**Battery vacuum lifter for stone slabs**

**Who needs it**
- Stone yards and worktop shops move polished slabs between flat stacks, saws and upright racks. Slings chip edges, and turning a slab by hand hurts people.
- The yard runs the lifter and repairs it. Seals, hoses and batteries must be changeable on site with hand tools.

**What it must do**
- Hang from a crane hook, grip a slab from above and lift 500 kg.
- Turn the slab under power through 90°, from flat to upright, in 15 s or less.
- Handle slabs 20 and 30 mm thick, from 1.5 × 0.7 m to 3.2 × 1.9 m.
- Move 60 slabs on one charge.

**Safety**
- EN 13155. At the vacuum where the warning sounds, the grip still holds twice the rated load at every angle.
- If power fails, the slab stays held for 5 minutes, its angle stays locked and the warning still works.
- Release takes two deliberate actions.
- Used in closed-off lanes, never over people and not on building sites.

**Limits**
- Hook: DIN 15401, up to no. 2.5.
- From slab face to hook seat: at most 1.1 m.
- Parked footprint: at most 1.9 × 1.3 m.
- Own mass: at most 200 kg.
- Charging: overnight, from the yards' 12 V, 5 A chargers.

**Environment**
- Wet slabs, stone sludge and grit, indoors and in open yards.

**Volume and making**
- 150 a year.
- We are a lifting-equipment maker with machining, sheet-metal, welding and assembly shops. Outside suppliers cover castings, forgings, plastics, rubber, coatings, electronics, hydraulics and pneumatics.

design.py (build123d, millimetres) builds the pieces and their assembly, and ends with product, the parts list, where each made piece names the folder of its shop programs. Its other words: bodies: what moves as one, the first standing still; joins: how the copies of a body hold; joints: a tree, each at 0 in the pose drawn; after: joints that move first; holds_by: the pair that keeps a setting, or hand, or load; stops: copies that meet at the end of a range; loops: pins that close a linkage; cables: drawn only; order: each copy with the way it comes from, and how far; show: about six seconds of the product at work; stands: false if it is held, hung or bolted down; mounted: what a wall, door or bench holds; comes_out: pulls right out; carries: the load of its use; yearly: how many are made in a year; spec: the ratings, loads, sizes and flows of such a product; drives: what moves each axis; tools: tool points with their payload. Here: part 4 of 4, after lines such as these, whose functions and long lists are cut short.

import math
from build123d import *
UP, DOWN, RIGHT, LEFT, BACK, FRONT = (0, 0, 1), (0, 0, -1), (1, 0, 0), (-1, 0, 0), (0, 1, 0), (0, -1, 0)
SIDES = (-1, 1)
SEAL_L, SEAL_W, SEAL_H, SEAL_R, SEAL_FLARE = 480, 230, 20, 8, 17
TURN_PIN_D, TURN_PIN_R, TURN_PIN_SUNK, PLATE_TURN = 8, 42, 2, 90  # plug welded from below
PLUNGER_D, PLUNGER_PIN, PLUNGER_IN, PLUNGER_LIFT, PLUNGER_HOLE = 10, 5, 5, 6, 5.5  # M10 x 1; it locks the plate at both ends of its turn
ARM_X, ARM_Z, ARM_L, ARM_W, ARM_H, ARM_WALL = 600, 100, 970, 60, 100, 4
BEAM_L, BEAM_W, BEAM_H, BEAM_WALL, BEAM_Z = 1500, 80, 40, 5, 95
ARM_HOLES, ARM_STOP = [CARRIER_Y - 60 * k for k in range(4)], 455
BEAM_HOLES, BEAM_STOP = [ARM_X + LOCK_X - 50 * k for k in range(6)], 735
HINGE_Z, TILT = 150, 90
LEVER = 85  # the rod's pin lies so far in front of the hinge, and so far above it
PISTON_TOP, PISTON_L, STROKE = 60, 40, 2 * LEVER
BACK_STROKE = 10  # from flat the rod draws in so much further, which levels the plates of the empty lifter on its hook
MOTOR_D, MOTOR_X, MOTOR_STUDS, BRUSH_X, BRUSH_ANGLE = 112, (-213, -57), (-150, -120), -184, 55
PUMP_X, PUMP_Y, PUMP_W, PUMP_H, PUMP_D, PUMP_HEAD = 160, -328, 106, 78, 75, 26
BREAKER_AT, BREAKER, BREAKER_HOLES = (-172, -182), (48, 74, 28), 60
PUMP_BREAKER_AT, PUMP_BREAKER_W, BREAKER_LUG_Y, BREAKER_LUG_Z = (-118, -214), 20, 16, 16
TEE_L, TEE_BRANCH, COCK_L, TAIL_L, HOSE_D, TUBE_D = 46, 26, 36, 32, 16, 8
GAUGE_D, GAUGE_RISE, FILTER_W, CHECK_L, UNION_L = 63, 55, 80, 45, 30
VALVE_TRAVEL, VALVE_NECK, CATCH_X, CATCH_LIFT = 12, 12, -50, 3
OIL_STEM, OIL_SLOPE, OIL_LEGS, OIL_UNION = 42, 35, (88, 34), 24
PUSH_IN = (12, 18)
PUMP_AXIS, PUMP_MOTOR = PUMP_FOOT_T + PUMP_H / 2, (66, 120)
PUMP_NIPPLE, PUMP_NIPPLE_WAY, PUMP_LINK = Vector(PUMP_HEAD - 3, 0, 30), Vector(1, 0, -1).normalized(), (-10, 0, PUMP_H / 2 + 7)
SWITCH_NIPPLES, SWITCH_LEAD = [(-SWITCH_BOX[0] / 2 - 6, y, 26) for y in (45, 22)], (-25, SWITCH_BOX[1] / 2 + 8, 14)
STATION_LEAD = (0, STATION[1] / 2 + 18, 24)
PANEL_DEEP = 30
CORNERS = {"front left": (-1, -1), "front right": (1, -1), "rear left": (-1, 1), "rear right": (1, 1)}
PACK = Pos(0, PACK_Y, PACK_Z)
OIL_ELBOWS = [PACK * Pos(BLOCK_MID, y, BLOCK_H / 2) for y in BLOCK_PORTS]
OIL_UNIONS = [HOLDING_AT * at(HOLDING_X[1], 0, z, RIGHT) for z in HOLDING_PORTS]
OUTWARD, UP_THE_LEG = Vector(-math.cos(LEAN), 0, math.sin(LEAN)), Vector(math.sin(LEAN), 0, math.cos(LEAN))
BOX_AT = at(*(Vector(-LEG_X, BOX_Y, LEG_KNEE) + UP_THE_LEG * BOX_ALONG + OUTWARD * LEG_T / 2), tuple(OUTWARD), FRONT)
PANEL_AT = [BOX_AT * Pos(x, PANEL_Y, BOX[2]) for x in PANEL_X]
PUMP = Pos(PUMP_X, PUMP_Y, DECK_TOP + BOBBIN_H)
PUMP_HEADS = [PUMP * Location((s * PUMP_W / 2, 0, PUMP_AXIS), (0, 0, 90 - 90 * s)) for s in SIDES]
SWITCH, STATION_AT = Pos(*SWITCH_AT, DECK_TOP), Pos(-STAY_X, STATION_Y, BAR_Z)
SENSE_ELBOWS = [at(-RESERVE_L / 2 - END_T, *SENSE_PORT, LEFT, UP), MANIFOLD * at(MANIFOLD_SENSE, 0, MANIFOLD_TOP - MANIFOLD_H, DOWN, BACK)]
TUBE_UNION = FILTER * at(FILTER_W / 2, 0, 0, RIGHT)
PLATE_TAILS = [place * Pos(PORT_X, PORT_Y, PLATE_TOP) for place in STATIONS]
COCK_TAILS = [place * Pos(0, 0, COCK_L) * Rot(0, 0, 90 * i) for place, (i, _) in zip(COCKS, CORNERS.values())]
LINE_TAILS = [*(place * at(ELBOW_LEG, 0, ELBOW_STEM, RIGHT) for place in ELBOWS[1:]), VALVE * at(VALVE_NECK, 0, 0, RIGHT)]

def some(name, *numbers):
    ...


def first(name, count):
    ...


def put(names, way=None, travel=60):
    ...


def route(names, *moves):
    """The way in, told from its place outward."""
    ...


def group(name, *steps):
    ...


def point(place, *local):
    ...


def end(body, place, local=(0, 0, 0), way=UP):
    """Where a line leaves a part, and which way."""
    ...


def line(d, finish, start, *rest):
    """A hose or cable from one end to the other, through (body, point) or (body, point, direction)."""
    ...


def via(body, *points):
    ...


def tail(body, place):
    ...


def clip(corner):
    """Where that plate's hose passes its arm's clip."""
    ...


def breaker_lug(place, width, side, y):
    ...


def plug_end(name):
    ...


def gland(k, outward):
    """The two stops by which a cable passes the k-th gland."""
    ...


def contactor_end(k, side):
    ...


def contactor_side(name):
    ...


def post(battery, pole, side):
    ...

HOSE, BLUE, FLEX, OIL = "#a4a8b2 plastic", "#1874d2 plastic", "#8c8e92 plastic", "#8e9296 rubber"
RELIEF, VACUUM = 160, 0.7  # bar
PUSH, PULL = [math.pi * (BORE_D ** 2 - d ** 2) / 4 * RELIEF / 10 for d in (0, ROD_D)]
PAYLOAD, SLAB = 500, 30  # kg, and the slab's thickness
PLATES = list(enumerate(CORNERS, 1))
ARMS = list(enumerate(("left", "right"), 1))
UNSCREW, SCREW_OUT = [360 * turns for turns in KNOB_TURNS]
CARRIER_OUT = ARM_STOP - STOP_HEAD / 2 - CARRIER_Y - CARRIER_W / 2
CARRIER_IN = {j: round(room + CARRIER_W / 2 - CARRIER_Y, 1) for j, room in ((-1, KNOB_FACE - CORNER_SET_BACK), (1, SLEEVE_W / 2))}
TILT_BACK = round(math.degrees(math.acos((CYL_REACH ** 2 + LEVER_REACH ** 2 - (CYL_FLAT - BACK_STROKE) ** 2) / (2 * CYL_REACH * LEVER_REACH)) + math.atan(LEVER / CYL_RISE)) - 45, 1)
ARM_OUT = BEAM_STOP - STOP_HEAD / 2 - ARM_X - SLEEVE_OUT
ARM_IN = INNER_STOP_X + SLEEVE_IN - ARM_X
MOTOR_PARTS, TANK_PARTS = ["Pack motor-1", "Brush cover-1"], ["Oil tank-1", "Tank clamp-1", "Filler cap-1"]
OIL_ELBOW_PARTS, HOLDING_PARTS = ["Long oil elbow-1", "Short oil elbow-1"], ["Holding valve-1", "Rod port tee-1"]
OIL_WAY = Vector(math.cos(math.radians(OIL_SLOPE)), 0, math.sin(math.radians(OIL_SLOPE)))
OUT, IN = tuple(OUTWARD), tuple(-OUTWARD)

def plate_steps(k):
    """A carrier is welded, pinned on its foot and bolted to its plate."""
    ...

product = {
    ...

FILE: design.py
    "stops": [
        *[{"joint": "stroke", "at": value, "between": ["Cylinder rod-1", "Cylinder barrel-1"]} for value in (-BACK_STROKE, STROKE)],
        *[{"joint": f"{side} arm", "at": value, "between": [f"Arm sleeve-{k}", f"{stop}-{k}"]} for k, side in ARMS for value, stop in ((ARM_OUT, "Beam stop screw"), (ARM_IN, "Inner stop"))],
        *[{"joint": f"{corner} slide", "at": value, "between": [f"Carrier-{k}", other]} for (k, corner), (i, j) in zip(PLATES, CORNERS.values())
          for value, other in ((CARRIER_OUT, f"Arm stop screw-{k}"), (CARRIER_IN[j], f"{'Arm knob' if j < 0 else 'Arm sleeve'}-{(i + 3) // 2}"))],
        *[{"joint": f"{corner} turn", "at": value, "between": [f"Turn pin-{k}", f"Carrier floor-{k}"]} for k, corner in PLATES for value in (0, PLATE_TURN)],
        *[{"joint": f"{corner} plunger", "at": value, "between": [f"Plunger pin-{k}", f"Plunger body-{k}"]} for k, corner in PLATES for value in (0, PLUNGER_LIFT)],
        *[{"joint": f"{corner} cock", "at": value, "between": [f"Cock lever-{k}", f"Cock body-{k}"]} for k, corner in PLATES for value in (0, 90)],
        *[{"joint": "release", "at": value, "between": ["Valve sleeve-1", "Valve spool-1"]} for value in (0, VALVE_TRAVEL)],
        *[{"joint": "safety catch", "at": value, "between": ["Valve catch-1", "Valve sleeve-1"]} for value in (0, CATCH_LIFT)],
    ],
    # Flat and upright the cylinder stands plumb, one LEVER from the hinge. 1.1 l/min raise the slab in 12 s and lower it in 7; the holding valve locks both sides.
    # It pushes the slab upright (peak), and pulls with less (rated); 500 kg of slab and the beam's own weight ask 900 N m of the push, which is 84 bar.
    # From 40 bar of pilot (180 / 4.5) the other line's cartridge stands open, so neither figure loses to back pressure; empty, it runs both ways on 35 bar or less.
    "drives": [{"joint": "tilt", "by": ["Cylinder barrel-1", "Cylinder rod-1"], "rated": round(PULL * LEVER / 1000), "peak": round(PUSH * LEVER / 1000), "speed": 7.5, "brake": True}],
    "tools": [{"on": "Crossbeam-1", "at": [0, 0, 0], "payload_kg": PAYLOAD}],
    # Rails, from three batteries in parallel, 12 V, 27 Ah. Each has its own breaker, which is also its switch.
    #   Tilt: the 100 A breaker, 16 mm2 leads, reversing contactor, pack motor (35 A under load, 55 A at relief). Opening it stops the tilt, and leaves vacuum and warning on.
    #   Vacuum: the 20 A breaker, 2.5 mm2, plug "supply", 10 A; on the board, fuses of 15 A (pump), 3 A (tilt buttons and coils) and 2 A (controller and meter).
    #   Warning, 80 mA: from the 2 A fuse or, while the plates hold, from the 9 V back-up cell; it feeds the alarm, the 5 V regulator and, by a 0.2 A resettable fuse, the vacuum switch.
    #   Charging, 5 A at most: the socket, plug "charger", a 7.5 A fuse on the board, pole 1 of plug "coils", 1 mm2 to the contactor's plus stud, the 100 A breaker.
    #   The 20 A breaker stays open for charging, so pump, tilt buttons and alarm are off.
    # Vacuum pump, 8 A running and 40 A at its start: power MOSFET, plug "pump", 2 x 1.5 mm2. It stops at 70 kPa in the reserve, and starts again at 67.
    # Vacuum switch: two filtered inputs, plug "switch". Under 64 kPa in the manifold, or with its cable cut, it sounds the alarm without the controller.
    # Alarm lamp and buzzer: MOSFET, plug "alarm"; the controller also sounds it for a flat battery or cell, a tripped 20 A breaker, or a blown pump or controller fuse.
    # Contactor coils, 0.8 A each, plug "coils", with a common return: each in series with its hold-to-run button (plug "buttons") and with the controller's enabling MOSFET. Start: one filtered input.
    # Emergency stop: inside the station it opens the feed of both tilt buttons, and so both coils; the start button's feed branches off before it.
    # Meter and charger: their own plugs. Without power the check valve keeps the vacuum, and the holding valve keeps the tilt.
    # Leads end on their parts without lugs, and the ties that bundle hoses and cables aren't drawn
    "cables": [
        # Vacuum hoses. Each hangs free from its cock to its arm's clip, and from there to its plate.
        # The clip lies 13 from the hinge's axis, so the tilt draws under 20 of hose, and the arm's slide 35 more; the bights give more than both. The arches let the plates turn.
        line(HOSE_D, HOSE, tail("frame", COCK_TAILS[0]), *via("frame", (-95, -430, 375), (-170, -405, 360), (-245, -355, 340), (-315, -280, 290), (-395, -150, 205)),
             clip("front left"), ("left arm", (-660, -50, 150)), *via("front left carrier", (-650, -175, 165), (-595, -275, 210)), tail("front left plate", PLATE_TAILS[0])),
        line(HOSE_D, HOSE, tail("frame", COCK_TAILS[1]), *via("frame", (320, -400, 400), (325, -315, 420), (290, -225, 410), (270, -160, 355), (290, -95, 235), (390, -50, 135)),
             clip("front right"), ("right arm", (665, -50, 160)), *via("front right carrier", (635, -230, 220), (545, -400, 255)), tail("front right plate", PLATE_TAILS[1])),
        line(HOSE_D, HOSE, tail("frame", COCK_TAILS[2]), *via("frame", (-125, -425, 345), (-200, -385, 325), (-280, -295, 295), (-415, -40, 175)),
             clip("rear left"), ("left arm", (-640, 25, 170)), *via("rear left carrier", (-670, 160, 235), (-680, 205, 230)), tail("rear left plate", PLATE_TAILS[2])),
        line(HOSE_D, HOSE, tail("frame", COCK_TAILS[3]), *via("frame", (315, -410, 365), (330, -350, 385), (305, -265, 395), (285, -200, 370), (300, -100, 260), (410, -15, 150)),
             clip("rear right"), ("right arm", (690, 45, 150)), *via("rear right carrier", (785, 250, 165), (805, 415, 170)), tail("rear right plate", PLATE_TAILS[3])),
        # Manifold to slide valve, and slide valve to reserve
        line(HOSE_D, HOSE, tail("frame", LINE_TAILS[1]), ("frame", (-88, -452, 306)), tail("frame", LINE_TAILS[2])),
        line(HOSE_D, HOSE, tail("frame", LINE_TAILS[3]), *via("frame", (111, -555, 238), (109, -490, 215), (72, -420, 250)), tail("frame", LINE_TAILS[0])),
        # Blue tubes: filter to pump, from head to head, and reserve and manifold to switch
        line(TUBE_D, BLUE, end("frame", TUBE_UNION, (0, 0, UNION_L)), *via("frame", (100, -335, 335), (180, -345, 350), (240, -345, 385), (260, -332, 435)),
             end("frame", PUMP_HEADS[1], tuple(PUMP_NIPPLE + PUMP_NIPPLE_WAY * 14), PUMP_NIPPLE_WAY)),
        line(TUBE_D, BLUE, *[end("frame", head, PUMP_LINK, LEFT) for head in PUMP_HEADS]),
        *[line(6, BLUE, end("frame", place, (PUSH_IN[1], 0, PUSH_IN[0]), RIGHT), *via("frame", *way), end("frame", SWITCH, nipple, LEFT)) for place, nipple, way in zip(
            SENSE_ELBOWS, SWITCH_NIPPLES, ([], [(131, -384, 334), (80, -365, 378), (0, -355, 386), (-171, -347, 383), (-230, -334, 382), (-236, -315, 407)]))],
        # Oil hoses
        line(11, OIL, end("barrel", OIL_ELBOWS[0], tuple(Vector(0, 0, OIL_STEM) + OIL_WAY * OIL_LEGS[0]), OIL_WAY),
             *via("barrel", (110, -209, 859), (115, -127, 829), (153, -99, 753), (139, -89, 718)), end("barrel", OIL_UNIONS[1], (0, 0, OIL_UNION))),
        line(11, OIL, end("barrel", OIL_ELBOWS[1], (OIL_LEGS[1], 0, OIL_STEM), RIGHT), *via("barrel", (60, -157, 795), (126, -103, 793), (134, -87, 753)), end("barrel", OIL_UNIONS[0], (0, 0, OIL_UNION))),
        # Battery links and main leads
        *[line(7, finish, post(k, pole, 1), post(k + 1, pole, -1)) for pole, finish in enumerate(("black rubber", "red rubber")) for k in (0, 1)],
        line(7, "red rubber", post(2, 1, 1), *via("frame", (44, -164, 501), (10, -145, 496), (-47, -149, 455), (-92, -155, 434)), breaker_lug(BREAKER_AT, BREAKER[0], 1, 1)),
        line(7, "red rubber", breaker_lug(BREAKER_AT, BREAKER[0], -1, 0), *via("frame", (-224, -167, 404), (-227, -139, 359), (-233, -103, 348)), *gland(0, False), contactor_end(0, -1)),
        line(4, "red rubber", breaker_lug(BREAKER_AT, BREAKER[0], 1, -1), breaker_lug(PUMP_BREAKER_AT, PUMP_BREAKER_W, -1, 1)),
        line(4, "red rubber", breaker_lug(PUMP_BREAKER_AT, PUMP_BREAKER_W, -1, -1), *via("frame", (-185, -229, 404), (-229, -201, 396), (-235, -138, 374), (-240, -85, 345), (-236, -55, 347)),
             *gland(5, False), ("frame", point(BOX_AT, 33, -48, 20)), plug_end("supply")),
        line(7, "black rubber", post(2, 0, 1), *via("frame", (14, -158, 497), (-20, -143, 464), (-70, -144, 433), (-109, -141, 426), (-147, -119, 419)),
             ("frame", (-182, -110, 376), DOWN), ("frame", (-209, -110, 349), LEFT), *gland(1, False), contactor_end(1, -1)),
        # The motor's leads lie in loops behind it, which take up the barrel's swing
        *[line(7, "black rubber", contactor_end(k, 1), *gland(6 + k, True), *via("frame", *loop), end("barrel", PACK, (MOTOR_STUDS[k], MOTOR_D / 2 + 10, 0), BACK)) for k, loop in enumerate((
            [(-179, -66, 660), (-201, -14, 680), (-180, 10, 699), (-149, -4, 708), (-145, -61, 693)],
            [(-178, -106, 664), (-198, -79, 706), (-177, -51, 733), (-139, -53, 729), (-121, -89, 698)]))],
        # Control cables
        line(4, "black rubber", plug_end("supply"), contactor_side("supply")),
        line(5, FLEX, plug_end("coils"), contactor_side("coils")),
        *[line(5, FLEX, plug_end(name), ("frame", point(place, 0, 62, -62)), end("frame", place, (0, 0, -PANEL_DEEP), DOWN)) for name, place in zip(("charger", "meter", "alarm"), PANEL_AT)],
        line(6, FLEX, plug_end("pump"), *gland(2, True), *via("frame", (-233, -37, 344), (-218, -92, 338), (-170, -104, 352), (-140, -116, 398), (-100, -148, 418), (0, -146, 417), (83, -158, 431)),
             ("frame", point(PUMP, -PUMP_MOTOR[0] / 2, PUMP_D / 2 + PUMP_MOTOR[1] - 15, PUMP_AXIS), LEFT)),
        line(5, FLEX, plug_end("switch"), *gland(3, True), *via("frame", (-250, -12, 340), (-260, -110, 365), (-246, -180, 400), (-200, -218, 420)), end("frame", SWITCH, SWITCH_LEAD, BACK)),
        line(7, FLEX, plug_end("buttons"), *gland(4, True), *via("frame", (-260, 18, 322), (-264, -110, 265), (-262, -290, 238), (-235, -335, 238)), end("frame", STATION_AT, STATION_LEAD, BACK)),
    ],
    "order": [
        group("A-frame", put("Head-1"), put("Eye-1", UP), put(first("Cylinder lug", 2), FRONT), put("Left leg-1", LEFT), put("Right leg-1", RIGHT), put("Spreader-1", DOWN, 200),
              put("Hinge boss-1", LEFT), put("Hinge boss-2", RIGHT), put(some("Hinge bush", 1, 3), LEFT), put(some("Hinge bush", 2, 4), RIGHT)),
        group("reserve", put("Reserve shell-1"), put("Left reserve end-1", LEFT), put("Right reserve end-1", RIGHT), put(first("Port socket", 2), FRONT),
              put(first("Deck rail", 2), UP), put(first("Holder pad", 2), DOWN), put(first("Stay holder", 2), DOWN), put("Holder nut-1", RIGHT), put("Holder nut-2", LEFT)),
        group("beam", put("Crossbeam-1"), *[put(copy, way, BEAM_L) for way, parts in ((LEFT, ("Lever-1", "Hinge lug-2", "Hinge lug-1")), (RIGHT, ("Lever-2", "Hinge lug-3", "Hinge lug-4"))) for copy in parts],
              put("Lever web-1", FRONT), put(first("Inner stop", 2), BACK)),
        *[group(f"{side} arm", put(f"Arm sleeve-{k}"), put(f"Sleeve nut-{k}", FRONT), put(f"Arm-{k}", (-s, 0, 0), 100)) for (k, side), s in zip(ARMS, SIDES)],
        *[step for k, _ in PLATES for step in plate_steps(k)],
        group("handle", put("Handle bar-1"), put(["Left stay-1", "Right stay-1"], DOWN), put("Valve lug-1", UP), put("Grip-1", LEFT, 150), put("Grip-2", RIGHT, 150),
              put(["Valve spool-1", "Valve sleeve-1", "Valve catch-1"], LEFT), put("Valve nut-1", RIGHT), put("Hose tail-12", RIGHT), put("Elbow-4", LEFT), put("Hose tail-11", BACK),
              put(["Button box-1", *first("Tilt button", 2), "Start button-1", "Stop button-1", "Stop ring-1"], UP), put(first("Button box screw", 2), DOWN)),
        group("pack", put("Pack block-1"), put(MOTOR_PARTS, LEFT), put(first("Motor bolt", 4), LEFT, 20), put(TANK_PARTS, RIGHT, 120),
              put("Pack mount-1", BACK), put(first("Pack screw", 2), BACK), put(OIL_ELBOW_PARTS, UP)),

        group("cylinder", put(["Cylinder barrel-1", "Cylinder rod-1"]), put(HOLDING_PARTS, RIGHT), put(first("Oil union", 2), RIGHT), put("@pack", FRONT, 150), put(first("Mount screw", 4), BACK)),
        group("manifold", put("Manifold-1"), put(first("Long elbow", 2), UP), put("Tee-1", LEFT), put(["Elbow-3", "Tube elbow-2"], DOWN), put("Hose tail-10", LEFT),
              *[step for (k, _), (i, _) in zip(PLATES, CORNERS.values()) for step in (put([f"Cock body-{k}", f"Cock lever-{k}", f"Cock cap-{k}"], (i, 0, 0)), put(f"Hose tail-{k + 4}", (i, 0, 0)))],
              put(["Gauge case-1", "Gauge dial-1", "Gauge needle-1", "Gauge glass-1"], UP)),
        group("filter", put(["Filter head-1", "Filter bowl-1", "Filter element-1", "Filter drain-1"]), put("Check valve-1", LEFT), put("Elbow-1", LEFT), put("Tube union-1", RIGHT)),
        group("board", put("Control board-1"), put(first("Two-pole plug", 5) + first("Four-pole plug", 3) + ["Cell holder-1"], OUT)),
        group("chassis", put("Chassis-1"), put(first("Standoff", 4) + first("Contactor stud", 2), IN), put("Contactor-1", OUT), put(first("Contactor nut", 2), OUT),
              put("@board", OUT), put(first("Board screw", 4), OUT)),
        group("box", put("Electrical box-1"), put(first("Gland", 6), tuple(-UP_THE_LEG), 30), put(some("Gland", 7, 8), tuple(UP_THE_LEG), 30),
              put(first("Gland nut", 6), tuple(UP_THE_LEG), 30), put(some("Gland nut", 7, 8), tuple(-UP_THE_LEG), 30)),
        group("lid", put("Box lid-1"), put(["Charging socket-1", "Battery meter-1", "Alarm-1"], OUT), put(first("Panel nut", 3), IN), put("Charging notice-1", OUT)),
        group("hood", put("Hood-1"), put("Notch trim-1", DOWN)),
        group("back", put("Back panel-1"), put("Edge trim-1", LEFT)),
        group("strap", put("Battery strap-1"), put("Battery pad-1", DOWN, 120)),
        put("@A-frame"), put("@reserve", FRONT, 200), put(some("Leg pin", 1, 2), LEFT), put(some("Leg pin", 3, 4), RIGHT),
        put(some("Leg bolt", 1, 2), LEFT), put(some("Leg bolt", 3, 4), RIGHT), put(some("Leg nut", 1, 2), RIGHT), put(some("Leg nut", 3, 4), LEFT),
        put("@beam", DOWN, 200), put("Hinge pin-1", LEFT, 100), put("Hinge pin-2", RIGHT, 100), put(first("Keeper", 2), BACK, 100),
        put([*some("Keeper screw", 1, 2), "Grease nipple-1"], LEFT), put([*some("Keeper screw", 3, 4), "Grease nipple-2"], RIGHT),
        route("@cylinder", (0, -40, 0), (0, 0, 200), (0, -300, 0)),
        put("Cylinder pin-1", LEFT, 400), route("Rod pin-1", (-100, 0, 0), (0, 0, -300)), put(first("Pin washer", 2), RIGHT, 30), put(first("Pin screw", 2), RIGHT, 30),
        put("@left arm", LEFT, 250), put("@right arm", RIGHT, 250), put(first("Arm knob", 2), FRONT), put(first("Beam stop screw", 2), FRONT),
        put(first("Hose clip", 2), UP), put(first("Clip screw", 2), UP),
        *[route(f"Stop nut-{k + 4}", (0, 14, 0), (s * 40, 0, 0)) for (k, _), s in zip(ARMS, SIDES)],
        *[put(f"@plate {k}", (0, j, 0), 250) for (k, _), (_, j) in zip(PLATES, CORNERS.values())], *[put([f"Carrier knob-{k}", f"Knob screw-{k}"], UP) for k, _ in PLATES],
        put(first("Arm stop screw", 4), UP), *[route(f"Stop nut-{k}", (0, 0, -14), (0, j * 60, 0)) for (k, _), (_, j) in zip(PLATES, CORNERS.values())],
        put("Drain plug-1", RIGHT), put("Tube elbow-1", LEFT), put("@filter", FRONT), put("Elbow-2", FRONT), put("Hose tail-9", LEFT, 40),
        put("Deck-1", UP, 100), put(first("Deck screw", 4), UP), route("@back", (0, 0, 15), (450, 0, 0)), route(first("Back screw", 2), (0, 0, 20), (300, 0, 0)),
        put(["Vacuum switch-1", "Switch display-1", "Switch lamp-1"], UP), put(first("Switch screw", 2), DOWN, 30),
        put(["Breaker-1", "Pump breaker-1"], UP), put(first("Breaker screw", 4), UP), put(first("Pump mount", 4), UP), put(["Pump case-1", *first("Pump head", 2), "Pump motor-1"], UP), route(first("Pump screw", 4), (0, 0, 130), (0, -350, 0)),
        put("@manifold", FRONT, 100), put(first("Manifold screw", 2), FRONT), put("@handle", FRONT, 200), put("Stay knob-1", RIGHT), put("Stay knob-2", LEFT),
        put("@box", OUT, 120), put("@chassis", OUT, 120),
        put(first("Box bolt", 3), IN, 40), put(first("Box nut", 3), OUT, 120), put("Back-up cell-1", OUT, 120), put("@lid", OUT), put(first("Lid screw", 4), OUT),
        *[route(part, (0, 0, 20), (0, -350, 0)) for part in ("Battery tray-1", *some("Battery", 3, 2, 1))],
        route("@strap", (0, 0, 110), (0, -350, 0)), route(first("Strap screw", 2), (0, 0, 125), (0, -350, 0)),
        route("@hood", (0, 0, 70), (0, -350, 0)), put(first("Hood knob", 2), UP),
    ],
    "show": [
        {"move": {f"{side} arm knob": UNSCREW for _, side in ARMS} | {f"{corner} {part}": value for _, corner in PLATES for part, value in (("knob", UNSCREW), ("plunger", PLUNGER_LIFT))}, "seconds": 0.6},
        {"move": {f"{side} arm": BEAM_HOLES[2] - BEAM_HOLES[0] for _, side in ARMS} | {f"{corner} slide": ARM_HOLES[1] - ARM_HOLES[0] for _, corner in PLATES}
         | {f"{corner} turn": PLATE_TURN for _, corner in PLATES}, "seconds": 1.2},
        {"move": {f"{side} arm knob": 0 for _, side in ARMS} | {f"{corner} {part}": 0 for _, corner in PLATES for part in ("knob", "plunger")}, "seconds": 0.6},
        {"move": {"tilt": TILT}, "seconds": 2}, {"move": {"tilt": 0}, "seconds": 1.6},
        {"move": {"safety catch": CATCH_LIFT}, "seconds": 0.3}, {"move": {"release": VALVE_TRAVEL}, "seconds": 0.4},
    ],
    "carries": [{"on": first("Suction plate", 4), "newtons": round(PAYLOAD * 9.81)}],
    "stands": False,  # at work it hangs by its eye; parked, it stands on its four plates
    "mounted": ["Eye-1"],
    "spec": {
        "size": [2 * ARM_X + SEAL_L, None, None],
        "grams": 160000,
        "volts": 12,
        "watts": 900,
        "loads": [*[{"in": copy, "bar": VACUUM} for copy in ("Reserve shell-1", "Manifold-1", *first("Suction plate", 4), *first("Backing sheet", 4))],
                  {"in": "Cylinder barrel-1", "bar": RELIEF}],
        "work": [{"drive": "stroke", "by": "fluid", "out": "tilt", "travel": TILT - TILT_BACK, "newtons": round(PAYLOAD * 9.81 * (HINGE_Z + SLAB / 2)), "rated": round(PUSH)}],
        "flows": [
            *[{"of": "air", "bar": VACUUM, "in": list(place.position), "out": list(LINE_TAILS[1].position),
               "open": {f"{corner} cock": 0}, "shut": {f"{corner} cock": 90}, "bore": 7} for place, corner in zip(COCK_TAILS, CORNERS)],
            {"of": "air", "bar": VACUUM, "in": list(LINE_TAILS[2].position), "out": list(LINE_TAILS[3].position),
             "open": {"release": 0}, "shut": {"release": VALVE_TRAVEL}, "bore": 4},
        ],
    },
}
